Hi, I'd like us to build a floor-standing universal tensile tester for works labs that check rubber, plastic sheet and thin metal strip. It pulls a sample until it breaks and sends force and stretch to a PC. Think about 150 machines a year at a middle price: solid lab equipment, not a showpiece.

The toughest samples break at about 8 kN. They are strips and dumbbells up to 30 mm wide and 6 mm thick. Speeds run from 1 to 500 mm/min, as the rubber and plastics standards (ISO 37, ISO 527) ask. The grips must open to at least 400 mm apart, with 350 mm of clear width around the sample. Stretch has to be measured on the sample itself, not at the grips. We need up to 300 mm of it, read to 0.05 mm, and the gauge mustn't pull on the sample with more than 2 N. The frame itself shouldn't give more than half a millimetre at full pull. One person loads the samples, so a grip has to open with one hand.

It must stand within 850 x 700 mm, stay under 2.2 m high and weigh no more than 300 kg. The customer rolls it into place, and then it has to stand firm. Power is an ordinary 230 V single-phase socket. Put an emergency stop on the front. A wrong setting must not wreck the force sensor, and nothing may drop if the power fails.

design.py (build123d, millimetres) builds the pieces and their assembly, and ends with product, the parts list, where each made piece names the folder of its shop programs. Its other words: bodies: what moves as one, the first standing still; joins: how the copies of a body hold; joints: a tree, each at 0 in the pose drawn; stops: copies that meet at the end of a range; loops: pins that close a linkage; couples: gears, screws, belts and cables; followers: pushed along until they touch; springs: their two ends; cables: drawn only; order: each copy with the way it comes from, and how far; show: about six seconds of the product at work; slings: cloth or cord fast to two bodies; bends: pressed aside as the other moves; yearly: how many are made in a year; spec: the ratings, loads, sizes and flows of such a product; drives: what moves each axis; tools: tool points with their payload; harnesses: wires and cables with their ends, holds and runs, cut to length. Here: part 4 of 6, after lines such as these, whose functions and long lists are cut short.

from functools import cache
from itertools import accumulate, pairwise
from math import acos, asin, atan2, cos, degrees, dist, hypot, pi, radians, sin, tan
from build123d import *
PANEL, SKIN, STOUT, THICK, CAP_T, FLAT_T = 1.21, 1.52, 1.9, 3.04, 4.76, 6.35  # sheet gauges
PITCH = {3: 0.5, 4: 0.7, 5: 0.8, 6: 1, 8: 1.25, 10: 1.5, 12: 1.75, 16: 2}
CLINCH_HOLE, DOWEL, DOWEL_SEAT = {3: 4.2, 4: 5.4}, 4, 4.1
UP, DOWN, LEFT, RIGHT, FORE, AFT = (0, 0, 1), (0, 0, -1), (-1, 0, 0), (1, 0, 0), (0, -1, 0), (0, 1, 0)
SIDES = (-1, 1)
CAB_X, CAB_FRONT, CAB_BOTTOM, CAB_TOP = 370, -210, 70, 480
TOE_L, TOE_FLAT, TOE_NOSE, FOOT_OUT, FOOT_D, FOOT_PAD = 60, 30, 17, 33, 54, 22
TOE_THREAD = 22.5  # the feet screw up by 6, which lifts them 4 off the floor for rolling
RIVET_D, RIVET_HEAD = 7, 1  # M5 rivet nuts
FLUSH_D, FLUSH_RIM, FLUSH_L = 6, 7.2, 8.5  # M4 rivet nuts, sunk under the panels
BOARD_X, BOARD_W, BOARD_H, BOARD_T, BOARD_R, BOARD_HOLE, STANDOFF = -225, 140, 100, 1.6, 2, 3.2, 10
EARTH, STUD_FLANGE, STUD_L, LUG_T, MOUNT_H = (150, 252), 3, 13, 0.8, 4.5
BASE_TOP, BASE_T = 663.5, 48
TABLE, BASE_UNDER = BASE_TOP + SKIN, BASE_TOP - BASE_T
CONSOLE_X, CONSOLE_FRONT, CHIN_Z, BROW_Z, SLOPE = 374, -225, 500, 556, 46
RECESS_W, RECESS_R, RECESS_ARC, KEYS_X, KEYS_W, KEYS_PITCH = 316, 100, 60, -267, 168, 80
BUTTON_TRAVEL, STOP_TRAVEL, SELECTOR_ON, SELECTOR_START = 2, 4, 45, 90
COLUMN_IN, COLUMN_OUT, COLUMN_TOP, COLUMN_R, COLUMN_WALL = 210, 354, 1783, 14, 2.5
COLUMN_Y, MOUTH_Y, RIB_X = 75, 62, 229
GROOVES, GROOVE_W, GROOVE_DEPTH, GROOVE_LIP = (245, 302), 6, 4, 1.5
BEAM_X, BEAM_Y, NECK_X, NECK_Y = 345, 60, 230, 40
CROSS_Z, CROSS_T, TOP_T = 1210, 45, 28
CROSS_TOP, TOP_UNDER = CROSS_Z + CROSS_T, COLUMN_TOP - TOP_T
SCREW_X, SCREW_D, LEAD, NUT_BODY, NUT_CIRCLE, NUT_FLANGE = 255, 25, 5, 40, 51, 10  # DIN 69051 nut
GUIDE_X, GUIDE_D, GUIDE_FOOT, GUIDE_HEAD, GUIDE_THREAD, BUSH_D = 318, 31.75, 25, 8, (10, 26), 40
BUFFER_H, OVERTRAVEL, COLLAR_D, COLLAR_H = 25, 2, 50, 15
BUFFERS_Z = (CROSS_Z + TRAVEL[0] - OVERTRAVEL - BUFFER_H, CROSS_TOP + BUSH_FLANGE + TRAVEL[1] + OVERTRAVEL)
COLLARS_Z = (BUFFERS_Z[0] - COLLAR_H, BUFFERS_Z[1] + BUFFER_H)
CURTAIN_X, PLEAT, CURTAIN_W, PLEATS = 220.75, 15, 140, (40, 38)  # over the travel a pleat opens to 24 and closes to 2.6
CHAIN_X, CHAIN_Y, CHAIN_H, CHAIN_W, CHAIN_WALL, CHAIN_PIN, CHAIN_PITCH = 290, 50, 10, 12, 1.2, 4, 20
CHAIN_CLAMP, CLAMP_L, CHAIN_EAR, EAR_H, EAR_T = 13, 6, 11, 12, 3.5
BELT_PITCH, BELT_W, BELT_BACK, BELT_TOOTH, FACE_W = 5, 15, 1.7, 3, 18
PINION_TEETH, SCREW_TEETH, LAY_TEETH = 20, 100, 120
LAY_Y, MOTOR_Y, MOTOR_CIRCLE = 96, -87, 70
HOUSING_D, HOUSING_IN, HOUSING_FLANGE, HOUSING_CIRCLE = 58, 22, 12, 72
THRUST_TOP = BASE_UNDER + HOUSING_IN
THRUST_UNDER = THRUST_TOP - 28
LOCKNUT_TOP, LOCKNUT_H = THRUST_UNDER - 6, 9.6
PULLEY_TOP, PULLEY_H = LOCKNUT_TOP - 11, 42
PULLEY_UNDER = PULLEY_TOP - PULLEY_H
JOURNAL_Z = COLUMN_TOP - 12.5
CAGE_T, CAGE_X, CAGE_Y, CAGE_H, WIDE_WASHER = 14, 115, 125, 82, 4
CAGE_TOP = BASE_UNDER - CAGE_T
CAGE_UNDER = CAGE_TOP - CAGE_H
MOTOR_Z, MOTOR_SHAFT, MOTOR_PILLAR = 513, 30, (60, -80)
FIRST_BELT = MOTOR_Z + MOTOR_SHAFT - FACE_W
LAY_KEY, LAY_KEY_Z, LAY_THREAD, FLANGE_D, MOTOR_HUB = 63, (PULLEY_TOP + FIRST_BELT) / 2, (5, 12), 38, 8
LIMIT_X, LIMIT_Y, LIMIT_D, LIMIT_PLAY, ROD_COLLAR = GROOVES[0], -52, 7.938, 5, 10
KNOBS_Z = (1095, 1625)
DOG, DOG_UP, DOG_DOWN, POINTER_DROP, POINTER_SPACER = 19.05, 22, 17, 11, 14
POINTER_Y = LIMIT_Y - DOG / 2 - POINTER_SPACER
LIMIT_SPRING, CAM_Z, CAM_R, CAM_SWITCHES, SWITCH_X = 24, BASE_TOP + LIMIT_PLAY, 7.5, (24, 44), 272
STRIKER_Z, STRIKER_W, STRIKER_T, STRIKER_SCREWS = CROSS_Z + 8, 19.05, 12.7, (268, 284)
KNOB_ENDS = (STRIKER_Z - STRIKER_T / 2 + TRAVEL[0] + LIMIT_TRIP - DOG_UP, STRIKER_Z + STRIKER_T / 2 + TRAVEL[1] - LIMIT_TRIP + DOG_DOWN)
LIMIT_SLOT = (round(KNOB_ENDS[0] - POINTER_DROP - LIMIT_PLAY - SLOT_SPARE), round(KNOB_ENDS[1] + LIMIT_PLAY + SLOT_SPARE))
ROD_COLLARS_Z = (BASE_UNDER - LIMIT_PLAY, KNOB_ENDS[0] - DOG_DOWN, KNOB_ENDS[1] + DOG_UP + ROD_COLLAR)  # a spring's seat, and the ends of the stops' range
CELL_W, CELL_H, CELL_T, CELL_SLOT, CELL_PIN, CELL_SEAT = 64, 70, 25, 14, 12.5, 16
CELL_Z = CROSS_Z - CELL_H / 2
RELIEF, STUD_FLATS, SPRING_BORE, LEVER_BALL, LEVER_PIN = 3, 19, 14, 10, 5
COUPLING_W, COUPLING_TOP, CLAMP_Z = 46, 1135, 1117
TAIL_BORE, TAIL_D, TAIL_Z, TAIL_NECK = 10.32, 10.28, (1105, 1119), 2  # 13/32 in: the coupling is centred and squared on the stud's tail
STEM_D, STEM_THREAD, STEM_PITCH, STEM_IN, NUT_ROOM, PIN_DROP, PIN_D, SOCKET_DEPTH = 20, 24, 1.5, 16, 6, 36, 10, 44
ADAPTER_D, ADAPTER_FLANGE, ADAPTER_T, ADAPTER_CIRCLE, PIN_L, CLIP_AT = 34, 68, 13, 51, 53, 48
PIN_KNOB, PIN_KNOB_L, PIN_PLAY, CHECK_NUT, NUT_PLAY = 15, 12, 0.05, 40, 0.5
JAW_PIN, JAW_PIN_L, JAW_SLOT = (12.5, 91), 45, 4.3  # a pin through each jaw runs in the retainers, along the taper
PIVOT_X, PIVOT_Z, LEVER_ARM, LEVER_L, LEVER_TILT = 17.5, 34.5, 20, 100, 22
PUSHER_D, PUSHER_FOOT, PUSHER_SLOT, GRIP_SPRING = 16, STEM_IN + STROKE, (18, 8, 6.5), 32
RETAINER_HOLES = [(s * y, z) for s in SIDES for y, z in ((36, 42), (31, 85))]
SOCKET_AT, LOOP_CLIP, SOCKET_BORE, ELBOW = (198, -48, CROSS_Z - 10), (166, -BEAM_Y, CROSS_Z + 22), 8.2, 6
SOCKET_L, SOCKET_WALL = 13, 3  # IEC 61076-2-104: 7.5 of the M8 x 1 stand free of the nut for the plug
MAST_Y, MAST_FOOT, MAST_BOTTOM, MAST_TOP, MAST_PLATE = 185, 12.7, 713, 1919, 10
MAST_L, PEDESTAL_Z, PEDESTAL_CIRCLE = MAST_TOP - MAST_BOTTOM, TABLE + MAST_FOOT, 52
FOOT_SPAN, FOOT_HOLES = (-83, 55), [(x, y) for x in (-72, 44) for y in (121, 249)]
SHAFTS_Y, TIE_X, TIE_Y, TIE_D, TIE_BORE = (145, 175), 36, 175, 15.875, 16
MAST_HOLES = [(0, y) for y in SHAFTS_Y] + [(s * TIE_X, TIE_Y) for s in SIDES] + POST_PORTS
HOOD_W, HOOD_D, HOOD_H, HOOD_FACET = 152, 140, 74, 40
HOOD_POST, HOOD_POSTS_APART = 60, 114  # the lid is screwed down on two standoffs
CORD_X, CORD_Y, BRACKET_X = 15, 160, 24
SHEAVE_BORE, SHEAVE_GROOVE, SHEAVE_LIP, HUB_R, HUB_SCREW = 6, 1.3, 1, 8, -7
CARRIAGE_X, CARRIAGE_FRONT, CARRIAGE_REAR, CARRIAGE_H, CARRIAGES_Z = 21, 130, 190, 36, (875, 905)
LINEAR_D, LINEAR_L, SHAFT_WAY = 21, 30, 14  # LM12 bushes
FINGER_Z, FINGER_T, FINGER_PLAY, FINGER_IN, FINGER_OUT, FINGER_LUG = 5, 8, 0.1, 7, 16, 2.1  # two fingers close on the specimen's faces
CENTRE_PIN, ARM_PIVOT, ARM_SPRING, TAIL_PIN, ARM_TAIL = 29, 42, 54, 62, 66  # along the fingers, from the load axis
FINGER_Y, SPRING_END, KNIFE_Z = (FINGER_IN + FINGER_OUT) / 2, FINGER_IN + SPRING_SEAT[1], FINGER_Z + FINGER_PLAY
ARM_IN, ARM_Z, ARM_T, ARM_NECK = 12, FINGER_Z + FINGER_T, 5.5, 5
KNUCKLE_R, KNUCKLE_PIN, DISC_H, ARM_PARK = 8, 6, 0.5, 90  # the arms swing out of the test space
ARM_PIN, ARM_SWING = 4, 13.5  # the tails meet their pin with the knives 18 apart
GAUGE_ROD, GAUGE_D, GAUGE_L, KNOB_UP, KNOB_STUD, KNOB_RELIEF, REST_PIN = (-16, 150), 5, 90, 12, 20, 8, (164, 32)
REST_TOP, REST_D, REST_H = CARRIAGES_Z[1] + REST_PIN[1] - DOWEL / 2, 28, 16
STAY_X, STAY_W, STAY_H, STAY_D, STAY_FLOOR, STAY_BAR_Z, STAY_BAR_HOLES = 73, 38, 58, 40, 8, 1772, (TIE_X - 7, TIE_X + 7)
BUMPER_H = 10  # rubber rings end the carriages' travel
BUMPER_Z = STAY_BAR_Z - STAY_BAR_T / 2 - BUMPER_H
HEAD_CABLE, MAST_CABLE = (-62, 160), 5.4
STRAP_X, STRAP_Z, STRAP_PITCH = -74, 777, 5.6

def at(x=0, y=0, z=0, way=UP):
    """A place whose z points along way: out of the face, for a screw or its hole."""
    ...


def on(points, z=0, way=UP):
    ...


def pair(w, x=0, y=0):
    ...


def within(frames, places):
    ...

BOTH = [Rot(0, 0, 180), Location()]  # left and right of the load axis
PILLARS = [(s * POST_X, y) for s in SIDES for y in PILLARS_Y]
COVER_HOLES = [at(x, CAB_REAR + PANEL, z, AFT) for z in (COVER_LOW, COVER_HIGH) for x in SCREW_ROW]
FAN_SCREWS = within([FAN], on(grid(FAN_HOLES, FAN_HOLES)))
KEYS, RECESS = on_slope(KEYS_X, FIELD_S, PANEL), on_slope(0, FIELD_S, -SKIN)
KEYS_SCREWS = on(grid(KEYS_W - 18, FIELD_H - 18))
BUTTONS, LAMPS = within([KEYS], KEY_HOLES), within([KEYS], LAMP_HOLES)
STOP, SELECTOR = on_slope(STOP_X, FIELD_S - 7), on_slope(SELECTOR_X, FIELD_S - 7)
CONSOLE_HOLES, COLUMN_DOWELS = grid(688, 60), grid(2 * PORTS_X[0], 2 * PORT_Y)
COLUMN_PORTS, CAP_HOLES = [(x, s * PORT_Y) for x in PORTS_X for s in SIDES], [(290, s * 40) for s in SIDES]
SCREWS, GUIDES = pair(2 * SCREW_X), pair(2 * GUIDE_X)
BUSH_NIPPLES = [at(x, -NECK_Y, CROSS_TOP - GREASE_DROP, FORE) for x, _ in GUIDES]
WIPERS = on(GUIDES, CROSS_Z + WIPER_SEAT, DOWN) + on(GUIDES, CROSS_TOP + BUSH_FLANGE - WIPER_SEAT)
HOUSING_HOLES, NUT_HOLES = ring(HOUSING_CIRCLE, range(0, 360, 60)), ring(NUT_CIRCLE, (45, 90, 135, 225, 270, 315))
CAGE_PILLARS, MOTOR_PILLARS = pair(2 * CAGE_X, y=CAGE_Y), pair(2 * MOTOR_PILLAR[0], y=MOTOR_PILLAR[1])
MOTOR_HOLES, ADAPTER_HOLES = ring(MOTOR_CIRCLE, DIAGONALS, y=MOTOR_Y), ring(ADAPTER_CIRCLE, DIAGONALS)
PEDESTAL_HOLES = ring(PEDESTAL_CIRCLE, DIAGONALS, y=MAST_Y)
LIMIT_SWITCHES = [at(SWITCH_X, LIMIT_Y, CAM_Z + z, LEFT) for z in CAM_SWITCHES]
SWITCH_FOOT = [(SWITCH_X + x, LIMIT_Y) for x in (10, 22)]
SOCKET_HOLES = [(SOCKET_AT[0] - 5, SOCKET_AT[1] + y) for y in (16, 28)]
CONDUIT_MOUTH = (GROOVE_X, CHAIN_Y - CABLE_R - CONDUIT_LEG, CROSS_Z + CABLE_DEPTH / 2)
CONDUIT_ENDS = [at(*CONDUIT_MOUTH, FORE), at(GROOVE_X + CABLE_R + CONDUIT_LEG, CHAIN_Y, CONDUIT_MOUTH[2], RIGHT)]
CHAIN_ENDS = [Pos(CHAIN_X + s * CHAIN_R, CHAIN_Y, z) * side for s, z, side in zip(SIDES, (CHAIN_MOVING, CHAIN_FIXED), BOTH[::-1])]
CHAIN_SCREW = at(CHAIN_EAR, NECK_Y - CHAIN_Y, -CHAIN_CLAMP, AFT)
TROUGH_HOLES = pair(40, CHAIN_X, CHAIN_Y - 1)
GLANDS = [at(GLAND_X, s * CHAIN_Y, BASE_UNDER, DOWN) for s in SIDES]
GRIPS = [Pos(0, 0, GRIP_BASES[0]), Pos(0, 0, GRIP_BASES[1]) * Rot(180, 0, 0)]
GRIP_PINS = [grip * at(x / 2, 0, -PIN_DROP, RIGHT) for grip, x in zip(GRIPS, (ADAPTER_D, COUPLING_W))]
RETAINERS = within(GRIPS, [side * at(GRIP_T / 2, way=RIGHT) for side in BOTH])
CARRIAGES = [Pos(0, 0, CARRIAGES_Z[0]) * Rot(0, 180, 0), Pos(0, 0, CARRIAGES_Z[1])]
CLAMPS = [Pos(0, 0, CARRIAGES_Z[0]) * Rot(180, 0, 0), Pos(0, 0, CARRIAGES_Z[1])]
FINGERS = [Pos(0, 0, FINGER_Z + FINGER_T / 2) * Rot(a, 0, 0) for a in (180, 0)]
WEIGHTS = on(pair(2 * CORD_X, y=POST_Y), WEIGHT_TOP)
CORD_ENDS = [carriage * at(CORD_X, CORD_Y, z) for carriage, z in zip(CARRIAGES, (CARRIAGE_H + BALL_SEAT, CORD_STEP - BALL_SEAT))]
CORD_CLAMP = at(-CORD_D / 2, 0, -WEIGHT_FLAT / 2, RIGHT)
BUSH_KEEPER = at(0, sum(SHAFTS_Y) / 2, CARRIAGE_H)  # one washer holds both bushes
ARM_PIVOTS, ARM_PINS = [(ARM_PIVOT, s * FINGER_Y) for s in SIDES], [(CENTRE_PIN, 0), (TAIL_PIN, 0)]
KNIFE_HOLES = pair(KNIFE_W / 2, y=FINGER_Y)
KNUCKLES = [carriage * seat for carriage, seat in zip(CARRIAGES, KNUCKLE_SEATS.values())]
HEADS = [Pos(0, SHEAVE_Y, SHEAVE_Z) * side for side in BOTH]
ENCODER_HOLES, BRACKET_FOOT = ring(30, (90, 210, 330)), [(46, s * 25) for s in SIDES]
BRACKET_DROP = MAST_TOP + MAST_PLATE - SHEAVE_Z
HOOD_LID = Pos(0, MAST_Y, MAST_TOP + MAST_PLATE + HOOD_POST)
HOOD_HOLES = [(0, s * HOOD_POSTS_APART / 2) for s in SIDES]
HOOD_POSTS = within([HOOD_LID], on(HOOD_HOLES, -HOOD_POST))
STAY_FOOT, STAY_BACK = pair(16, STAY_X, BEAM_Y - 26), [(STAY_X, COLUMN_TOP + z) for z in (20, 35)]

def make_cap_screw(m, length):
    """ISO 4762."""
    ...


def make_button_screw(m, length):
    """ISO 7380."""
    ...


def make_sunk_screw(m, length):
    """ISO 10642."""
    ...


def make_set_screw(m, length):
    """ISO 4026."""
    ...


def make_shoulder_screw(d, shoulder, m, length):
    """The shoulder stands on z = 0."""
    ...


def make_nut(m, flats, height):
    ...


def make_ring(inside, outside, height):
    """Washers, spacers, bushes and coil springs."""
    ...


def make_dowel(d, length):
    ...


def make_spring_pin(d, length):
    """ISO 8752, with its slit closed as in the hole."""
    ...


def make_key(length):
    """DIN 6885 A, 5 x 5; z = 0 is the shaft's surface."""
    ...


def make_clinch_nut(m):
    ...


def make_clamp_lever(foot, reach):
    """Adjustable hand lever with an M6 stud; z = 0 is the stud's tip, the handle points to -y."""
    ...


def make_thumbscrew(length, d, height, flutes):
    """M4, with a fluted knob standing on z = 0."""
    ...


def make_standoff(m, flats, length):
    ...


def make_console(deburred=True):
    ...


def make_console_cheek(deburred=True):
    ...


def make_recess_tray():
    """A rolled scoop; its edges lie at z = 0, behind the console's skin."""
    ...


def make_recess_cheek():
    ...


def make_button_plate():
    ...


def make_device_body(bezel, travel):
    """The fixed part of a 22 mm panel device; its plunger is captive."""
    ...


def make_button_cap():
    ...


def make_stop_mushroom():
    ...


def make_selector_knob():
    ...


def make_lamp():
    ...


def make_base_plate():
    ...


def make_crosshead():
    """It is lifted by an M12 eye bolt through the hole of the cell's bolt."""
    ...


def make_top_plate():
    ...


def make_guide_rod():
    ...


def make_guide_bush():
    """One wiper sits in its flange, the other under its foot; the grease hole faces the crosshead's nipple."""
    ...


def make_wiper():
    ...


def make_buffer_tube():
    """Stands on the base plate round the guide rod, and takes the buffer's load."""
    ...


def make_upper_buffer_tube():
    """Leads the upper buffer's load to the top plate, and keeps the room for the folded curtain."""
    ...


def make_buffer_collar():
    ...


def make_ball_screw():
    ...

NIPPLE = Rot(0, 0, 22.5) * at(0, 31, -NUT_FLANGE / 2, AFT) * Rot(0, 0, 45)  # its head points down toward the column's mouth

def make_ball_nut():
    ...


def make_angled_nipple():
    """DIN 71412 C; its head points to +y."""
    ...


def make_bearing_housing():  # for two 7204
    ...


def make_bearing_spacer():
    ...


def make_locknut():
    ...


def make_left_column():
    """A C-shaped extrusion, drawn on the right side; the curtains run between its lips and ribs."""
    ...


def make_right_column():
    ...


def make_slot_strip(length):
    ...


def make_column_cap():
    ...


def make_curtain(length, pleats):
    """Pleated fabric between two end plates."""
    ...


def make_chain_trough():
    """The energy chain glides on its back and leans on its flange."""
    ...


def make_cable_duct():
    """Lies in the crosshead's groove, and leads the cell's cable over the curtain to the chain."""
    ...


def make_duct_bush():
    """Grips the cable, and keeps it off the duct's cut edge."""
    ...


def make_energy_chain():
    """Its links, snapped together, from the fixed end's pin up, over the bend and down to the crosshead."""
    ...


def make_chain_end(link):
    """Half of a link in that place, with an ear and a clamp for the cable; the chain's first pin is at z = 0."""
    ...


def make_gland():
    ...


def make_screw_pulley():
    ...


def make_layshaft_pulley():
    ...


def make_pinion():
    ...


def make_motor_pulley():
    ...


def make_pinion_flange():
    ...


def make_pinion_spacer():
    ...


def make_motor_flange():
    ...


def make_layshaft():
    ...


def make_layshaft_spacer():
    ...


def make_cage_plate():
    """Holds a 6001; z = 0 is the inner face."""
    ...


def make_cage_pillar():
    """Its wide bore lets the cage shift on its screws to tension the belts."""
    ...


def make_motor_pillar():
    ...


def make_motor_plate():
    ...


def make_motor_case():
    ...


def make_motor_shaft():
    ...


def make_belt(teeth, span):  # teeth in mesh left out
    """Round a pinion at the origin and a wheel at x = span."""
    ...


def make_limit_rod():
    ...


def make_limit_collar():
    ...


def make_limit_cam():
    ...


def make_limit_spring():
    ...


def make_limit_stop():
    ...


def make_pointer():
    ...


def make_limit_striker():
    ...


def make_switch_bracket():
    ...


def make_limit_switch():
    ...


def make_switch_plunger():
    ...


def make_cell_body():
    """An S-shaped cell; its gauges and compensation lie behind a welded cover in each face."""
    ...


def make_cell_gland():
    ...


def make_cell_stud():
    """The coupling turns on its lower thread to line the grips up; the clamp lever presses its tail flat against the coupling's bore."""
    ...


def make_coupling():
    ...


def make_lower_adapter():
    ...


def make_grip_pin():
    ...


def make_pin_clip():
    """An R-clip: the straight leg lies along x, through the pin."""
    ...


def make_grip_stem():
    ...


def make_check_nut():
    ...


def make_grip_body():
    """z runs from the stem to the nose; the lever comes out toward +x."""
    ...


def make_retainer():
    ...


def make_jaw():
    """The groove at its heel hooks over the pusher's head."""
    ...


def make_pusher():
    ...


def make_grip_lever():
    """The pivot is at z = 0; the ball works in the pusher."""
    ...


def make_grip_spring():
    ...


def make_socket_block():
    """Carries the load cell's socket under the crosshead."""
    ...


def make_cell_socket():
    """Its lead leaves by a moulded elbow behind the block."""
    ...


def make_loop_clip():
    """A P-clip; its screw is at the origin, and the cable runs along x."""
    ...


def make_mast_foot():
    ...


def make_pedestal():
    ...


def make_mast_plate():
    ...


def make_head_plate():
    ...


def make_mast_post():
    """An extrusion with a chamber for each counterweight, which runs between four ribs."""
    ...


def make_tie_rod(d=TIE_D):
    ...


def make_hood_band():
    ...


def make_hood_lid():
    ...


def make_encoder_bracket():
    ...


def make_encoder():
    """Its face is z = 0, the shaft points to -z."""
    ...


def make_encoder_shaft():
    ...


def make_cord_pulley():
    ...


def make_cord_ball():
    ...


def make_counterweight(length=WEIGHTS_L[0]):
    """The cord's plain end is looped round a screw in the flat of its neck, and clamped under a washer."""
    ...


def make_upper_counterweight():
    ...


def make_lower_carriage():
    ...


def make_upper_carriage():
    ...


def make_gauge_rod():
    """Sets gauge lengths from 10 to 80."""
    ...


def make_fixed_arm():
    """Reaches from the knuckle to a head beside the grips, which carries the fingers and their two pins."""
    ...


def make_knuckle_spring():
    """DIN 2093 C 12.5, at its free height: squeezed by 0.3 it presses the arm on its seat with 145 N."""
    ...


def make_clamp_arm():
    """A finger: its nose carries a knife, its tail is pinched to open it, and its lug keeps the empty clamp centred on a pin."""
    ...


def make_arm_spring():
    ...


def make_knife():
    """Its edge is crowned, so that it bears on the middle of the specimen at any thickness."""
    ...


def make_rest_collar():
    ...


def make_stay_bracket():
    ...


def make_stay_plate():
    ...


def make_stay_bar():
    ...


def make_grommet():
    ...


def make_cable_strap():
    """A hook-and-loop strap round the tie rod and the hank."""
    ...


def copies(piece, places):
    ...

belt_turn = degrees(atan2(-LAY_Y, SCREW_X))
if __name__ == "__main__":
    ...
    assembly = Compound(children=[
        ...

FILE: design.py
        *copies(make_nut(4, 7, 3.2), within(FAN_SCREWS, [at(z=-15 - PANEL, way=DOWN)])),  # Fan nut

        Location() * make_console(),  # Console-1
        *copies(make_console_cheek(), [at(x, way=RIGHT) for x in (-CONSOLE_X, CONSOLE_X - SKIN)]),  # Console cheek
        RECESS * make_recess_tray(),  # Recess tray-1
        *copies(make_recess_cheek(), [RECESS * side * at(RECESS_W / 2, way=RIGHT) for side in BOTH]),  # Recess cheek
        *copies(make_clinch_nut(4), within(COVER_HOLES[3:], [at(z=-PANEL - SKIN, way=DOWN)])),  # Clinch nut
        KEYS * make_button_plate(),  # Button plate-1
        *copies(make_clinch_nut(3), within([KEYS], within(KEYS_SCREWS, [at(z=-PANEL - SKIN, way=DOWN)]))),  # Plate nut
        *copies(make_button_screw(3, 6), within([KEYS], KEYS_SCREWS)),  # Plate screw
        *copies(make_device_body(32, BUTTON_TRAVEL), BUTTONS),  # Jog button
        BUTTONS[0] * make_button_cap(),  # Down cap-1
        BUTTONS[1] * make_button_cap(),  # Up cap-1
        LAMPS[0] * make_lamp(),  # Fault lamp-1
        LAMPS[1] * make_lamp(),  # Power lamp-1
        *copies(make_nut(16, 19, 3), within(LAMPS, [at(z=-PANEL, way=DOWN)])),  # Lamp nut
        STOP * make_device_body(42, STOP_TRAVEL),  # Emergency stop-1
        STOP * make_stop_mushroom(),  # Stop mushroom-1
        SELECTOR * make_device_body(36, 0.1),  # Selector switch-1
        SELECTOR * Rot(0, 0, 135) * make_selector_knob(),  # Selector knob-1
        *copies(make_nut(22, 26, 4), within(BUTTONS, [at(z=-PANEL, way=DOWN)]) + within([STOP, SELECTOR], [at(z=-SKIN, way=DOWN)])),  # Device nut
        *copies(make_button_screw(4, 8), on(CONSOLE_HOLES, TABLE)),  # Console screw

        Location() * make_base_plate(),  # Base plate-1
        *copies(make_cap_screw(12, 55), on(PILLARS, BASE_TOP - 13)),  # Base screw
        *copies(make_guide_rod(), on(GUIDES)),  # Guide rod
        *copies(make_cap_screw(10, 45), on(GUIDES, BASE_UNDER, DOWN)),  # Rod foot screw
        *copies(make_cap_screw(10, 30), on(GUIDES, COLUMN_TOP - 11)),  # Rod head screw
        *copies(make_buffer_tube(), on(GUIDES, BASE_TOP)),  # Buffer tube
        *copies(make_upper_buffer_tube(), on(GUIDES, COLLARS_Z[1] + COLLAR_H)),  # Upper buffer tube
        *copies(make_buffer_collar(), [at(x, y, z) for z in COLLARS_Z for x, y in GUIDES]),  # Buffer collar
        *copies(make_set_screw(8, 8), [at(x, -GUIDE_D / 2 - 8, z + COLLAR_H / 2, FORE) for z in COLLARS_Z for x, _ in GUIDES]),  # Buffer set screw
        *copies(make_ring(33, 48, BUFFER_H), [at(x, y, z) for z in BUFFERS_Z for x, y in GUIDES]),  # Buffer
        *copies(make_ball_screw(), on(SCREWS)),  # Ball screw
        *copies(make_ball_nut(), within(BOTH, [at(SCREW_X, 0, CROSS_Z)])),  # Ball nut
        *copies(make_angled_nipple(), within(BOTH, [at(SCREW_X, 0, CROSS_Z) * NIPPLE])),  # Grease nipple
        *copies(make_cap_screw(6, 25), within(on(SCREWS), on(NUT_HOLES, CROSS_Z - NUT_FLANGE, DOWN))),  # Flange screw
        *copies(make_ring(20, 28.6, 14), within(on(SCREWS), [at(z=THRUST_TOP - 14), at(z=THRUST_UNDER)])),  # Thrust inner ring
        *copies(make_ring(29.1, 47, 14), within(on(SCREWS), [at(z=THRUST_TOP - 14), at(z=THRUST_UNDER)])),  # Thrust outer ring
        *copies(make_bearing_housing(), on(SCREWS, BASE_UNDER)),  # Bearing housing
        *copies(make_cap_screw(6, 25), within(on(SCREWS), on(HOUSING_HOLES, BASE_UNDER - HOUSING_FLANGE, DOWN))),  # Housing screw
        *copies(make_bearing_spacer(), on(SCREWS, LOCKNUT_TOP)),  # Bearing spacer
        *copies(make_locknut(), on(SCREWS, LOCKNUT_TOP - LOCKNUT_H)),  # Locknut
        *copies(make_ring(20, 27, 12), on(SCREWS, JOURNAL_Z)),  # Top inner ring
        *copies(make_ring(27.5, 42, 12), on(SCREWS, JOURNAL_Z)),  # Top outer ring
        Location() * make_crosshead(),  # Crosshead-1
        *copies(make_guide_bush(), on(GUIDES, CROSS_TOP)),  # Guide bush
        *copies(make_wiper(), WIPERS),  # Wiper
        *copies(make_angled_nipple(), BUSH_NIPPLES),  # Bush nipple
        Location() * make_top_plate(),  # Top plate-1
        BOTH[0] * make_left_column(),  # Left column-1
        BOTH[1] * make_right_column(),  # Right column-1
        *copies(make_dowel(4, 24), on(COLUMN_DOWELS, BASE_TOP - 10)),  # Column dowel
        *copies(make_slot_strip(COLUMN_TOP - TABLE), [at(x, -COLUMN_Y, TABLE) for x in (-GROOVES[1], -GROOVES[0], GROOVES[1])]),  # Slot strip
        at(LIMIT_X, -COLUMN_Y, TABLE) * make_slot_strip(LIMIT_SLOT[0] - TABLE),  # Lower filler strip-1
        at(LIMIT_X, -COLUMN_Y, LIMIT_SLOT[1]) * make_slot_strip(COLUMN_TOP - LIMIT_SLOT[1]),  # Upper filler strip-1
        *copies(make_column_cap(), within(BOTH, [at(z=COLUMN_TOP)])),  # Column cap
        *copies(make_sunk_screw(5, 16), within(BOTH, on(COLUMN_PORTS + CAP_HOLES, COLUMN_TOP + CAP_T))),  # Cap screw
        *copies(make_curtain(CROSS_Z - TABLE, PLEATS[0]), within(BOTH, [at(CURTAIN_X, 0, TABLE)])),  # Lower curtain
        *copies(make_curtain(TOP_UNDER - CROSS_TOP, PLEATS[1]), within(BOTH, [at(CURTAIN_X, 0, CROSS_TOP)])),  # Upper curtain
        Location() * make_chain_trough(),  # Chain trough-1
        Pos(CONDUIT_MOUTH) * make_cable_duct(),  # Cable duct-1
        *copies(make_duct_bush(), CONDUIT_ENDS),  # Duct bush
        *copies(make_button_screw(4, 8), on(TROUGH_HOLES, BASE_TOP + SKIN) + on(TROUGH_HOLES, TOP_UNDER - SKIN, DOWN)),  # Trough screw
        CHAIN_ENDS[1] * CHAIN_SCREW * at(z=-SKIN, way=DOWN) * make_clinch_nut(4),  # Clinch nut-4
        CHAIN_ENDS[1] * make_energy_chain(),  # Energy chain-1
        CHAIN_ENDS[0] * make_chain_end(at(way=DOWN)),  # Moving chain end-1
        CHAIN_ENDS[1] * make_chain_end(at(z=-CHAIN_PITCH)),  # Fixed chain end-1
        *copies(make_sunk_screw(4, 10), within(CHAIN_ENDS, [CHAIN_SCREW * at(z=EAR_T)])),  # Chain screw
        *copies(make_gland(), GLANDS),  # Gland

        at(-SCREW_X, 0, PULLEY_TOP, DOWN) * make_screw_pulley(),  # Screw pulley-1
        at(SCREW_X, 0, PULLEY_UNDER) * make_screw_pulley(),  # Screw pulley-2
        *copies(make_key(32), within(on(SCREWS), [at(8.5, 0, PULLEY_TOP - PULLEY_H / 2, RIGHT)])),  # Pulley key
        *copies(make_ring(6.6, 28, 3), on(SCREWS, PULLEY_UNDER, DOWN)),  # Pulley washer
        *copies(make_cap_screw(6, 16), on(SCREWS, PULLEY_UNDER - 3, DOWN)),  # Pulley screw
        at(0, LAY_Y) * make_layshaft(),  # Layshaft-1
        at(7, LAY_Y, LAY_KEY_Z, RIGHT) * make_key(LAY_KEY),  # Layshaft key-1
        *copies(make_pinion(), [at(0, LAY_Y, z) for z in (PULLEY_TOP - FACE_W, PULLEY_UNDER)]),  # Pinion

        *copies(make_pinion_flange(), [at(0, LAY_Y, z) for z in (PULLEY_TOP, PULLEY_UNDER - SKIN)]),  # Pinion flange
        at(0, LAY_Y, PULLEY_UNDER + FACE_W) * make_pinion_spacer(),  # Pinion spacer-1
        at(0, LAY_Y, FIRST_BELT) * make_layshaft_pulley(),  # Layshaft pulley-1
        at(0, LAY_Y, CAGE_UNDER) * make_layshaft_spacer(),  # Layshaft spacer-1
        *copies(make_ring(12, 17.1, 8), [at(0, LAY_Y, z) for z in (CAGE_TOP, CAGE_UNDER - 8)]),  # Layshaft inner ring
        *copies(make_ring(17.6, 28, 8), [at(0, LAY_Y, z) for z in (CAGE_TOP, CAGE_UNDER - 8)]),  # Layshaft outer ring
        at(0, LAY_Y, CAGE_UNDER - 8, DOWN) * make_ring(5.3, 15, 2),  # Layshaft washer-1
        at(0, LAY_Y, CAGE_UNDER - 10, DOWN) * make_cap_screw(5, 12),  # Layshaft screw-1
        *copies(make_cage_plate(), [at(z=CAGE_TOP) * Rot(0, 180, 0), at(z=CAGE_UNDER)]),  # Cage plate
        *copies(make_cage_pillar(), on(CAGE_PILLARS, CAGE_UNDER)),  # Cage pillar
        *copies(make_ring(10.5, 28, WIDE_WASHER), on(CAGE_PILLARS, CAGE_UNDER - CAGE_T, DOWN) + on(MOTOR_PILLARS, MOTOR_Z, DOWN)),  # Wide washer
        *copies(make_cap_screw(10, 130), on(CAGE_PILLARS, CAGE_UNDER - CAGE_T - WIDE_WASHER, DOWN)),  # Cage screw
        *copies(make_motor_pillar(), on(MOTOR_PILLARS, MOTOR_Z + FLAT_T)),  # Motor pillar
        at(z=MOTOR_Z) * make_motor_plate(),  # Motor plate-1
        *copies(make_cap_screw(10, 120), on(MOTOR_PILLARS, MOTOR_Z - WIDE_WASHER, DOWN)),  # Pillar screw
        at(0, MOTOR_Y, MOTOR_Z) * make_motor_case(),  # Motor case-1
        at(0, MOTOR_Y, MOTOR_Z) * make_motor_shaft(),  # Motor shaft-1
        *copies(make_cap_screw(5, 14), on(MOTOR_HOLES, MOTOR_Z - 7, DOWN)),  # Motor screw
        at(0, MOTOR_Y, FIRST_BELT) * make_motor_pulley(),  # Motor pulley-1
        at(-17, MOTOR_Y, FIRST_BELT - 4, LEFT) * make_set_screw(4, 10),  # Pulley set screw-1
        at(0, MOTOR_Y, FIRST_BELT + FACE_W) * make_motor_flange(),  # Motor flange-1
        at(0, MOTOR_Y, FIRST_BELT + FACE_W + SKIN) * make_cap_screw(5, 12),  # Shaft screw-1
        at(0, MOTOR_Y, FIRST_BELT + FACE_W / 2) * Rot(0, 0, 90) * make_belt(LAY_TEETH, LAY_Y - MOTOR_Y),  # Motor belt-1
        at(0, LAY_Y, PULLEY_TOP - FACE_W / 2) * Rot(0, 0, 180 - belt_turn) * make_belt(SCREW_TEETH, hypot(SCREW_X, LAY_Y)),  # Screw belt-1
        at(0, LAY_Y, PULLEY_UNDER + FACE_W / 2) * Rot(0, 0, belt_turn) * make_belt(SCREW_TEETH, hypot(SCREW_X, LAY_Y)),  # Screw belt-2

        at(LIMIT_X, LIMIT_Y) * make_limit_rod(),  # Limit rod-1
        at(LIMIT_X, LIMIT_Y, CAM_Z) * make_limit_cam(),  # Limit cam-1
        *copies(make_limit_collar(), [at(LIMIT_X, LIMIT_Y, z) for z in ROD_COLLARS_Z]),  # Limit collar
        *copies(make_set_screw(4, 4), [at(LIMIT_X, LIMIT_Y - LIMIT_D / 2 - 4, z, FORE) for z in (CAM_Z + sum(CAM_SWITCHES) / 2, *(top - ROD_COLLAR / 2 for top in ROD_COLLARS_Z))]),  # Limit set screw
        *copies(make_limit_spring(), [at(LIMIT_X, LIMIT_Y, z) for z in (CAM_Z - LIMIT_SPRING, BASE_UNDER - LIMIT_PLAY)]),  # Limit spring
        *copies(make_limit_stop(), [at(LIMIT_X, LIMIT_Y, z) for z in KNOBS_Z]),  # Limit stop
        *copies(make_thumbscrew(22, 14, 9, 12), [at(LIMIT_X, LIMIT_Y - LIMIT_D / 2 - 22, z, FORE) for z in KNOBS_Z]),  # Thumbscrew
        *copies(make_pointer(), [at(LIMIT_X, POINTER_Y, z, FORE) for z in KNOBS_Z]),  # Pointer
        *copies(make_ring(3.2, 5, POINTER_SPACER), [at(LIMIT_X, POINTER_Y, z - POINTER_DROP, AFT) for z in KNOBS_Z]),  # Pointer spacer
        *copies(make_button_screw(3, 20), [at(LIMIT_X, POINTER_Y - PANEL, z - POINTER_DROP, FORE) for z in KNOBS_Z]),  # Pointer screw
        at(z=STRIKER_Z) * make_limit_striker(),  # Limit striker-1
        *copies(make_button_screw(4, 25), [at(x, -NECK_Y - STRIKER_W, STRIKER_Z, FORE) for x in STRIKER_SCREWS]),  # Striker screw
        Location() * make_switch_bracket(),  # Switch bracket-1
        *copies(make_button_screw(4, 8), on(SWITCH_FOOT, BASE_TOP + STOUT)),  # Bracket screw
        *copies(make_limit_switch(), LIMIT_SWITCHES),  # Limit switch
        *copies(make_switch_plunger(), LIMIT_SWITCHES),  # Switch plunger
        *copies(make_nut(8, 13, 4), within(LIMIT_SWITCHES, [at(z=STOUT)])),  # Switch nut

        at(z=CELL_Z) * make_cell_body(),  # Cell body-1
        at(CELL_W / 2, 0, CELL_Z, RIGHT) * make_cell_gland(),  # Cell gland-1
        at(CELL_PIN, 0, CROSS_Z - 6) * make_dowel(4, 12),  # Cell dowel-1
        at(z=CROSS_TOP - CELL_SEAT) * make_ring(13, 24, 2.5),  # Cell washer-1
        at(z=CROSS_TOP - CELL_SEAT + 2.5) * make_cap_screw(12, 45),  # Cell bolt-1
        Location() * make_cell_stud(),  # Cell stud-1
        Location() * make_coupling(),  # Coupling-1
        at(0, -TAIL_D / 2, CLAMP_Z, FORE) * make_clamp_lever(20, 63),  # Coupling lever-1
        Location() * make_socket_block(),  # Socket block-1
        *copies(make_button_screw(4, 10), on(SOCKET_HOLES, CROSS_Z - 4, DOWN)),  # Block screw
        at(*SOCKET_AT, LEFT) * make_cell_socket(),  # Cell socket-1
        at(*SOCKET_AT, LEFT) * at(z=SOCKET_WALL) * make_nut(8, 10, 2.5),  # Socket nut-1
        at(*LOOP_CLIP, FORE) * make_loop_clip(),  # Cable clip-1
        at(*LOOP_CLIP, FORE) * at(z=1) * make_button_screw(4, 8),  # Clip screw-1
        Location() * make_lower_adapter(),  # Lower adapter-1
        *copies(make_cap_screw(6, 20), on(ADAPTER_HOLES, BASE_TOP + ADAPTER_T - 6)),  # Adapter screw
        *copies(make_grip_pin(), GRIP_PINS),  # Grip pin
        *copies(make_pin_clip(), within(GRIP_PINS, [at(z=-CLIP_AT)])),  # Pin clip
        *copies(make_grip_body(), GRIPS),  # Grip body
        *copies(make_grip_stem(), GRIPS),  # Grip stem
        *copies(make_set_screw(5, 6), within(GRIPS, [at(STEM_THREAD / 2 + 6, 0, STEM_IN / 2, RIGHT)])),  # Stem screw
        *copies(make_check_nut(), GRIPS),  # Check nut
        *copies(make_pusher(), GRIPS),  # Pusher
        *copies(make_grip_spring(), within(GRIPS, [at(z=PUSHER_FOOT - GRIP_SPRING)])),  # Grip spring
        *copies(make_jaw(), within(GRIPS, BOTH)),  # Jaw
        *copies(make_spring_pin(DOWEL, JAW_PIN_L), within(within(GRIPS, BOTH), [at(-JAW_PIN_L / 2, *JAW_PIN, RIGHT)])),  # Jaw pin
        *copies(make_grip_lever(), within(GRIPS, [Pos(PIVOT_X, 0, PIVOT_Z) * Rot(0, LEVER_TILT, 0) * at(way=RIGHT)])),  # Grip lever
        *copies(make_dowel(5, 24), within(GRIPS, [at(PIVOT_X, -12, PIVOT_Z, AFT)])),  # Lever pin
        *copies(make_retainer(), RETAINERS),  # Retainer
        *copies(make_button_screw(4, 10), within(RETAINERS, on(RETAINER_HOLES, THICK))),  # Retainer screw

        at(z=TABLE) * make_mast_foot(),  # Mast foot-1
        *copies(make_cap_screw(8, 25), on(FOOT_HOLES, PEDESTAL_Z)),  # Mast bolt
        at(0, MAST_Y, PEDESTAL_Z) * make_pedestal(),  # Pedestal-1
        *copies(make_cap_screw(6, 40), on(PEDESTAL_HOLES, TABLE + 7, DOWN)),  # Pedestal screw
        at(z=MAST_BOTTOM - MAST_PLATE) * make_mast_plate(),  # Mast plate-1
        at(z=MAST_BOTTOM) * make_mast_post(),  # Mast post-1
        *copies(make_tie_rod(), on(pair(2 * TIE_X, y=TIE_Y), MAST_BOTTOM)),  # Tie rod
        *copies(make_tie_rod(11.99), [at(0, y, MAST_BOTTOM) for y in SHAFTS_Y]),  # Carriage shaft
        Location() * make_head_plate(),  # Head plate-1
        *copies(make_sunk_screw(5, 20), on(MAST_HOLES, MAST_BOTTOM - MAST_PLATE, DOWN) + on(MAST_HOLES, MAST_TOP + MAST_PLATE)),  # Mast screw
        *copies(make_standoff(4, 7, HOOD_POST), HOOD_POSTS),  # Hood standoff
        *copies(make_hood_band(), within([HOOD_LID * at(z=PANEL - HOOD_H)], BOTH)),  # Hood band
        HOOD_LID * make_hood_lid(),  # Hood lid-1
        *copies(make_button_screw(4, 8), within([HOOD_LID], on(HOOD_HOLES, PANEL))),  # Hood screw
        at(*HEAD_CABLE, MAST_TOP) * make_grommet(),  # Grommet-1
        at(0, TIE_Y, STRAP_Z) * make_cable_strap(),  # Cable strap-1
        *copies(make_encoder_bracket(), HEADS),  # Encoder bracket
        *copies(make_button_screw(4, 10), within(HEADS, on(BRACKET_FOOT, BRACKET_DROP + STOUT))),  # Head screw
        *copies(make_encoder(), within(HEADS, [at(BRACKET_X + STOUT, way=RIGHT)])),  # Encoder
        *copies(make_encoder_shaft(), within(HEADS, [at(BRACKET_X + STOUT, way=RIGHT)])),  # Encoder shaft
        *copies(make_button_screw(3, 6), within(HEADS, [at(BRACKET_X, y, z, LEFT) for y, z in ENCODER_HOLES])),  # Encoder screw
        *copies(make_cord_pulley(), within(HEADS, [at(CORD_X, way=RIGHT)])),  # Cord pulley
        *copies(make_set_screw(3, 5), within(HEADS, [at(CORD_X + HUB_SCREW, 0, 7.5)])),  # Hub set screw
        WEIGHTS[0] * make_counterweight(),  # Counterweight-1
        WEIGHTS[1] * make_upper_counterweight(),  # Upper counterweight-1
        *copies(make_ring(3.2, 7, 0.5), within(WEIGHTS, [CORD_CLAMP])),  # Cord washer
        *copies(make_button_screw(3, 6), within(WEIGHTS, [CORD_CLAMP * at(z=0.5)])),  # Cord screw
        CARRIAGES[0] * make_lower_carriage(),  # Lower carriage-1
        CARRIAGES[1] * make_upper_carriage(),  # Upper carriage-1
        *copies(make_ring(12.05, LINEAR_D, LINEAR_L), within(CARRIAGES, [at(0, y, CARRIAGE_H - LINEAR_L) for y in SHAFTS_Y])),  # Linear bush
        *copies(make_ring(4.3, 12, 1), within(CARRIAGES, [BUSH_KEEPER])),  # Bush washer
        *copies(make_button_screw(4, 8), within(CARRIAGES, [BUSH_KEEPER * at(z=1)])),  # Bush screw
        *copies(make_cord_ball(), CORD_ENDS),  # Cord ball
        *copies(make_fixed_arm(), [at(z=z + s * (ARM_Z + ARM_T / 2)) for s, z in zip(SIDES, CARRIAGES_Z)]),  # Fixed arm
        *copies(make_shoulder_screw(KNUCKLE_PIN, ARM_T + DISC_H, 5, 10), KNUCKLES),  # Knuckle screw
        *copies(make_knuckle_spring(), within(KNUCKLES, [at(z=ARM_T + DISC_H, way=DOWN)])),  # Knuckle spring
        *copies(make_spring_pin(DOWEL, 12), within(CLAMPS, on(ARM_PINS, ARM_Z + ARM_T, DOWN))),  # Arm pin
        *copies(make_clamp_arm(), within(CLAMPS, FINGERS)),  # Clamp arm
        *copies(make_shoulder_screw(ARM_PIN, FINGER_T, 3, 5), within(CLAMPS, on(ARM_PIVOTS, ARM_Z, DOWN))),  # Arm pivot
        *copies(make_arm_spring(), within(CLAMPS, [FINGERS[1] * at(ARM_SPRING, -SPRING_END, 0, AFT)])),  # Arm spring
        *copies(make_knife(), within(CLAMPS, within(BOTH, [at(z=KNIFE_Z)]))),  # Knife
        *copies(make_button_screw(3, 8), within(CLAMPS, within(BOTH, on(KNIFE_HOLES, KNIFE_Z - SKIN, DOWN)))),  # Knife screw
        at(*GAUGE_ROD, CARRIAGES_Z[0]) * make_gauge_rod(),  # Gauge rod-1
        CARRIAGES[1] * at(GAUGE_ROD[0], GAUGE_ROD[1] - GAUGE_D / 2 - KNOB_STUD, KNOB_UP, FORE) * make_thumbscrew(KNOB_STUD, 24, 12, 6),  # Gauge knob-1
        CARRIAGES[1] * at(CARRIAGE_X - 2 * DOWEL, *REST_PIN, RIGHT) * make_dowel(DOWEL, 28),  # Rest pin-1
        at(TIE_X, TIE_Y, REST_TOP) * make_rest_collar(),  # Rest collar-1
        at(TIE_X + TIE_D / 2, TIE_Y, REST_TOP - REST_H / 2, RIGHT) * make_clamp_lever(8, 72),  # Rest lever-1
        Location() * make_stay_bracket(),  # Stay bracket-1
        *copies(make_cap_screw(6, 16), on(STAY_FOOT, COLUMN_TOP + STAY_FLOOR)),  # Stay foot screw
        Location() * make_stay_plate(),  # Stay plate-1
        *copies(make_cap_screw(6, 12), [at(x, BEAM_Y + THICK, z, AFT) for x, z in STAY_BACK]),  # Stay screw
        at(z=STAY_BAR_Z) * make_stay_bar(),  # Stay bar-1
        *copies(make_sunk_screw(3, 12), [at(x, BEAM_Y, STAY_BAR_Z, FORE) for x in STAY_BAR_HOLES]),  # Bar screw
        at(TIE_X + TIE_D / 2 + 4, TIE_Y, STAY_BAR_Z, RIGHT) * make_set_screw(4, 4),  # Bar set screw-1
        at(0, SHAFTS_Y[0], MAST_BOTTOM) * make_ring(13, 17, BUMPER_H),  # Lower bumper-1
        at(TIE_X, TIE_Y, BUMPER_Z) * make_ring(TIE_BORE, REST_D, BUMPER_H),  # Upper bumper-1
    ])


# ---------------------------------------------------------------- the product
BLUE, WHITE, PALE, DARK, BLACK = "#4f8db5 paint", "#e4e9e2 paint", "#d5d9d6 paint", "#464a54 paint", "black paint"
S235, S355, DC01, C45, ALLOY, FREE_CUTTING = "mild steel S235", "structural steel S355", "steel DC01", "steel C45", "alloy steel 42CrMo4", "free-cutting steel 11SMnPb30"
GALVANISED, STAINLESS, ALUMINIUM, EXTRUDED, BRONZE, BRASS = "galvanised steel DX51D", "stainless steel 304", "aluminium 6061-T6", "aluminium 6063-T6", "bronze CuSn12", "brass C260"
# The 42CrMo4 is bought quenched and tempered, with a yield of 650 MPa or more.
TOOL_STEEL, BLADE_STEEL, SHAFT_STEEL, SPRING_STEEL, POLYCARBONATE = "tool steel O1", "stainless steel 420", "hardened shaft steel", "spring steel", "PC"
ENDS, HANDS, COUNTERWEIGHTS = ("lower", "upper"), ("left", "right"), ("Counterweight-1", "Upper counterweight-1")
SCREW_RATIO = -360 / LEAD
ARM_LOW, ARM_HIGH = MAST_BOTTOM + BUMPER_H + CARRIAGE_H - CARRIAGES_Z[0], BUMPER_Z - DOWEL - REST_TOP
REST_LOW = MAST_BOTTOM + REST_H - REST_TOP
NUT_TURN, CLIP_OUT, PIN_OUT, COUPLING_OFF, GAUGE_OUT = 360 * NUT_PLAY / STEM_PITCH, 25, PIN_L + 2, 360 * 18, -40
ARMS_PARKED = {f"{end} arm": ARM_PARK for end in ENDS}
GRIPS_OUT = {"lower clip": CLIP_OUT, "lower pin": PIN_OUT, "lower grip": SOCKET_DEPTH, "coupling lever": 90, "coupling": COUPLING_OFF}
DOG_RANGES = [
    (KNOB_ENDS[0] - KNOBS_Z[0], STRIKER_Z - STRIKER_T / 2 - DOG_UP - KNOBS_Z[0]),
    (STRIKER_Z + STRIKER_T / 2 + DOG_DOWN - KNOBS_Z[1], KNOB_ENDS[1] - KNOBS_Z[1]),
]


def each(name, last, first=1):
    return [f"{name}-{k}" for k in range(first, last + 1)]


def nth(k, *names, **several):
    """The copies that belong to the k-th of two like units; several gives a count for each unit."""
    return [f"{name}-{k}" for name in names] + [copy for name, n in several.items() for copy in each(name.replace("_", " "), n * k, n * (k - 1) + 1)]


def made(material, finish, *names, **more):
    return {name: {"folder": name.lower().replace(" ", "_"), "material": material, "finish": finish, **more} for name in names}


def bought(what, *names, **more):
    return {name: {"bought": what, **more} for name in names}


def unit(what, name, material, finish, grams, **more):
    return bought(what, name, material=material, finish=finish, grams=grams, **more)


def thread(male, d, start, end, pitch=None):
    """Along z, if start and end are heights."""
    start, end = (p if isinstance(p, (tuple, list)) else (0, 0, p) for p in (start, end))
    return {"male": male, "d": d, "pitch": pitch or PITCH[d], "from": start, "to": end}


def point(place, x=0, y=0, z=0):
    return [round(v, 4) for v in (place * Pos(x, y, z)).position]


def heading(place, x=0, y=0, z=1):
    return [round(v, 6) for v in (place * Pos(x, y, z)).position - place.position]


def joint(name, kind, base, where, axis, span=None, **more):
    """A joint that moves the body of its own name."""
    return {"name": name, "type": kind, "on": base, "moves": name, "at": where, "axis": axis, **({"range": span} if span else {}), **more}


def stop(name, value, *between):
    return {"joint": name, "at": value, "between": between}


def put(names, way=None, travel=40, **more):
    return {"put": [names] if isinstance(names, str) else names, **({"from": way, "travel": travel} if way else {}), **more}


def singly(names, way=None, travel=40, **more):
    return [put(name, way, travel, **more) for name in names]


def group(name, steps, way=None, travel=40, **more):
    return [{"group": name, "steps": steps}, put("@" + name, way, travel, **more)]


FOOT, CASTOR, PULL = "levelling foot M16 with rubber pad 54", "swivel castor 50 mm, 100 kg", "snap-in flush pull 98 x 38"
MOTOR, BALL_SCREW = "AC servo motor 60 mm, 230 V 400 W, 1.27 N m, 3000 rpm, with brake and encoder", "ball screw 25 x 5, grade 5, preloaded flange nut, machined ends"
BUTTON, MUSHROOM = "push button 22 mm, 24 V 2 A", "emergency stop 22 mm, latching, two break contacts, 24 V 3 A"
TURN_SWITCH = "selector switch 22 mm, off - on - start, springs back from start, 24 V 3 A"
LOAD_CELL = "S-type load cell 10 kN, M12, 350 ohm, 2 mV/V, compensated, sealed, safe to 15 kN, with centring boss and pin hole"
ENCODER, MICROSWITCH, THRUST = "incremental encoder 38 mm, 2500 lines, 5 V", "plunger limit switch M8, 24 V 1 A", "angular contact bearing 7204, sealed"
CHAIN, LINE_FILTER = "energy chain 7 x 7 inside, pitch 20, 28 links, with end brackets", "line filter 230 V 6 A"
SWITCHGEAR = {
    "earth": "Earth terminals-1", "breaker": "Breaker-1", "contactor": "Contactor-1", "supply": "Power supply-1",
    "relay": "Brake relay-1", "minus": "Supply terminals-1", "plus": "Supply terminals-2", "safety": "Safety relay-1",
}

pieces = {
    **made(S235, BLUE, "Front post", "Rear post", "Front sill", "Front lintel", "Rear sill", "Rear lintel", "Side sill", "Side lintel", "Castor bar", "Pillar"),
    **made(S235, BLUE, "Toe", threads=[thread(False, 16, (0, FOOT_OUT, 0), (0, FOOT_OUT, TOE_THREAD))]),
    **made(DC01, BLUE, "Side panel", "Rear panel", "Floor pan"),
    **made(DC01, WHITE, "Door", "Console", "Console cheek", "Recess tray", "Recess cheek", "Rear cover"),
    **made(GALVANISED, "zinc steel", "Belt guard", "Guard flap", "Bulkhead", "Chain trough", "Mounting plate", "Switch bracket", "Encoder bracket", "Pinion flange", "Motor flange"),
    **made("FR4", "green plastic", "Measurement board"),
    **made(POLYCARBONATE, "clear", "Switchgear cover"),
    **made(DC01, BLACK, "Button plate"),
    **made(DC01, PALE, "Pointer"),
    **made(DC01, DARK, "Hood band", "Hood lid"),
    **made(S355, BLUE, "Base plate", "Crosshead", "Top plate"),
    **made(S235, "#2c5577 paint", "Column cap", "Stay plate", "Mast foot"),
    **made(EXTRUDED, PALE, "Left column", "Right column"),
    **made(EXTRUDED, "aluminium", "Mast post"),
    **made(SHAFT_STEEL, "chrome", "Guide rod"),
    **made(BRONZE, "bronze", "Guide bush"),
    **made(BRASS, "brass", "Cable duct"),
    **made(C45, "blackened steel", "Bearing housing", "Bearing spacer", "Layshaft", "Layshaft spacer", "Pinion spacer"),
    **made(FREE_CUTTING, "zinc steel", "Buffer collar", "Cage pillar", "Motor pillar", "Limit cam", "Limit collar", "Counterweight", "Upper counterweight"),
    **made(S235, "zinc steel", "Motor plate", "Buffer tube", "Upper buffer tube"),
    **made(ALUMINIUM, "aluminium", "Cage plate", "Limit stop", "Limit striker", "Pedestal", "Cord pulley"),
    **made(ALUMINIUM, "aluminium", "Lower carriage", "Upper carriage", "Fixed arm", "Clamp arm"),
    **made(ALUMINIUM, DARK, "Mast plate", "Head plate"),
    **made(ALUMINIUM, BLACK, "Stay bracket", "Stay bar", "Socket block", "Rest collar"),
    **made(STAINLESS, "stainless steel", "Limit rod", "Retainer"),
    **made(STAINLESS, "chrome", "Tie rod"),
    **made(SPRING_STEEL, "spring steel", "Limit spring", "Grip spring", "Arm spring"),
    **made(ALLOY, "chrome", "Cell stud", threads=[thread(True, 12, CROSS_Z - CELL_H + RELIEF, CROSS_Z - CELL_H + 16), thread(True, 12, COUPLING_TOP + 0.5 - RELIEF, TAIL_Z[1] + TAIL_NECK)]),
    **made(ALLOY, "chrome", "Coupling", threads=[thread(False, 12, COUPLING_TOP, TAIL_Z[1])]),
    **made(ALLOY, "chrome", "Lower adapter", "Grip pin", "Grip lever", "Pusher"),
    **made(ALLOY, "chrome", "Grip body", threads=[thread(False, STEM_THREAD, 0, STEM_IN, STEM_PITCH)]),
    **made(ALLOY, "chrome", "Grip stem", threads=[thread(True, STEM_THREAD, 1 - NUT_ROOM, STEM_IN, STEM_PITCH)]),
    **made(C45, "chrome", "Check nut", threads=[thread(False, STEM_THREAD, -NUT_ROOM, -NUT_PLAY, STEM_PITCH)]),
    **made(TOOL_STEEL, "blackened steel", "Jaw"),
    **made(BLADE_STEEL, "stainless steel", "Knife"),

    **unit(FOOT, "Foot pad", "rubber NBR", "#2e1519 plastic", 60),
    **unit(FOOT, "Foot stud", "steel", "chrome", 300, threads=[thread(True, 16, 56, CAB_BOTTOM + 16)]),
    **unit(CASTOR, "Castor plate", "steel", "zinc steel", 110),
    **unit(CASTOR, "Castor fork", "steel", "zinc steel", 120),
    **unit(CASTOR, "Castor wheel", "PA6", "#3a181c plastic", 50),
    **unit(PULL, "Pull bezel", "ABS", "white plastic", 5),
    **unit(PULL, "Pull pocket", "ABS", "black plastic", 10),
    **unit("blind rivet nut M5, flat head, knurled", "Rivet nut", "steel", "zinc steel", 2, threads=[thread(False, 5, RIVET_HEAD, -11)]),
    **unit("blind rivet nut M4, small countersunk head, knurled", "Flush nut", "steel", "zinc steel", 1, threads=[thread(False, 4, 0, -FLUSH_L)]),
    **unit("shoulder screw 6 x 4, M5", "Door pivot", "steel", "zinc steel", 5, threads=[thread(True, 5, 0, -10)]),
    **unit("precision shoulder screw 6 x 6 +0.05, M5", "Knuckle screw", "steel", "stainless steel", 6, threads=[thread(True, 5, 0, -10)]),
    **unit("disc spring DIN 2093 C 12.5 x 6.2 x 0.35", "Knuckle spring", "spring steel", "blackened steel", 0.25, flexible=True),
    **unit("shoulder screw 4 x 8, M3", "Arm pivot", "steel", "stainless steel", 2, threads=[thread(True, 3, 0, -5)]),
    **unit("nylon spacer washer 6.2 x 12 x 2", "Door washer", "PA6", "black plastic", 0.3),
    **unit("magnetic door catch, 40 N", "Door catch", "ABS", "white plastic", 20),
    **unit("door interlock switch, 24 V 3 A", "Door switch", "PA6", "black plastic", 30),
    **unit("DIN rail 35 x 7.5", "DIN rail", "steel", "zinc steel", 96),
    **unit("circuit breaker C6, two poles, 230 V, with rail clip", "Breaker", "PA6", "white plastic", 220),
    **unit("contactor 9 A 230 V, coil 24 V, mirror contact, with rail clip", "Contactor", "PA6", "grey plastic", 400),
    **unit("power supply 230 V to 24 V 60 W, with rail clip", "Power supply", "PC", "dark grey plastic", 200),
    **unit("relay 24 V 8 A in socket, with rail clip", "Brake relay", "PA6", "blue plastic", 60),
    **unit("safety relay 24 V, inputs for a two-channel stop and a guard, monitored start, three contacts, with rail clip", "Safety relay", "PA6", "yellow plastic", 220),
    **unit("terminal block, 4 ways 2.5 mm2, bridged, with rail clip", "Supply terminals", "PA6", "blue plastic", 35),
    **unit("earth terminal block, 5 ways 2.5 mm2, with rail clip", "Earth terminals", "PA6", "green plastic", 56),
    **unit("servo amplifier 230 V 400 W, with inputs for travel limits and safe torque off", "Servo amplifier", "PC-ABS", "black plastic", 1000),
    **unit(LINE_FILTER, "Line filter", "steel", "zinc steel", 180),
    **unit(LINE_FILTER, "Filter bushing", "PA6", "black plastic", 2),
    **unit("ribbed insert for square tube 38.1", "Post plug", "HDPE", "black plastic", 6),
    **unit("slotted wiring duct 25 x 40", "Wiring duct", "PVC", "grey plastic", 65),
    **unit("snap-on duct cover 25", "Duct cover", "PVC", "grey plastic", 17),
    **unit("self-adhesive cable tie mount 19 x 19", "Tie mount", "PA6", "white plastic", 0.8),
    **unit("rubber cable bush 4.5, for square tube 8", "Duct bush", "rubber", "black rubber", 0.3),
    **unit("open rubber grommet 14 x 20", "Way grommet", "rubber", "black rubber", 2),
    **unit("push-in sealing grommet M16, for cables of 4 to 6 mm", "Sealing grommet", "rubber", "black rubber", 2),
    **unit("earthing weld stud M5 x 10, with collar", "Weld stud", "steel", "copper", 3.3, threads=[thread(True, 5, STUD_FLANGE, STUD_L)]),
    **unit("hexagon standoff M3 x 10, male and female", "Standoff", "brass", "brass", 2, threads=[thread(True, 3, 0, -5), thread(False, 3, STANDOFF, STANDOFF - 7)]),
    **unit("hexagon standoff M4 x 60, male and female", "Hood standoff", "steel", "zinc steel", 20, threads=[thread(True, 4, 0, -6), thread(False, 4, HOOD_POST, HOOD_POST - 8)]),
    **unit("IEC C14 inlet with switch and fuse, 230 V 6 A", "Mains inlet", "PA6", "black plastic", 35),
    **unit("USB-B panel socket", "USB socket", "PVC", "black plastic", 15),
    **unit("fan 60 x 15, 24 V 2 W", "Fan", "PBT-GF30", "black plastic", 40),
    **unit(BUTTON, "Jog button", "stainless steel", "chrome", 35, threads=[thread(True, 22, 0, -16, 1)]),
    **unit(BUTTON, "Down cap", "PC", "#8e1430 plastic", 3),
    **unit(BUTTON, "Up cap", "PC", "#1f9a96 plastic", 3),
    **unit(MUSHROOM, "Emergency stop", "PA6", "#f4efc0 plastic", 35, threads=[thread(True, 22, 0, -16, 1)]),
    **unit(MUSHROOM, "Stop mushroom", "PC", "#c0300e plastic", 10),
    **unit(TURN_SWITCH, "Selector switch", "PA6", "#14503c plastic", 35, threads=[thread(True, 22, 0, -16, 1)]),
    **unit(TURN_SWITCH, "Selector knob", "PC", "#2fae84 plastic", 8),
    **unit("pilot lamp 16 mm, red LED 24 V", "Fault lamp", "PC", "#d9705c plastic", 12, threads=[thread(True, 16, 0, -12, 1)]),
    **unit("pilot lamp 16 mm, white LED 24 V", "Power lamp", "PC", "white plastic", 12, threads=[thread(True, 16, 0, -12, 1)]),
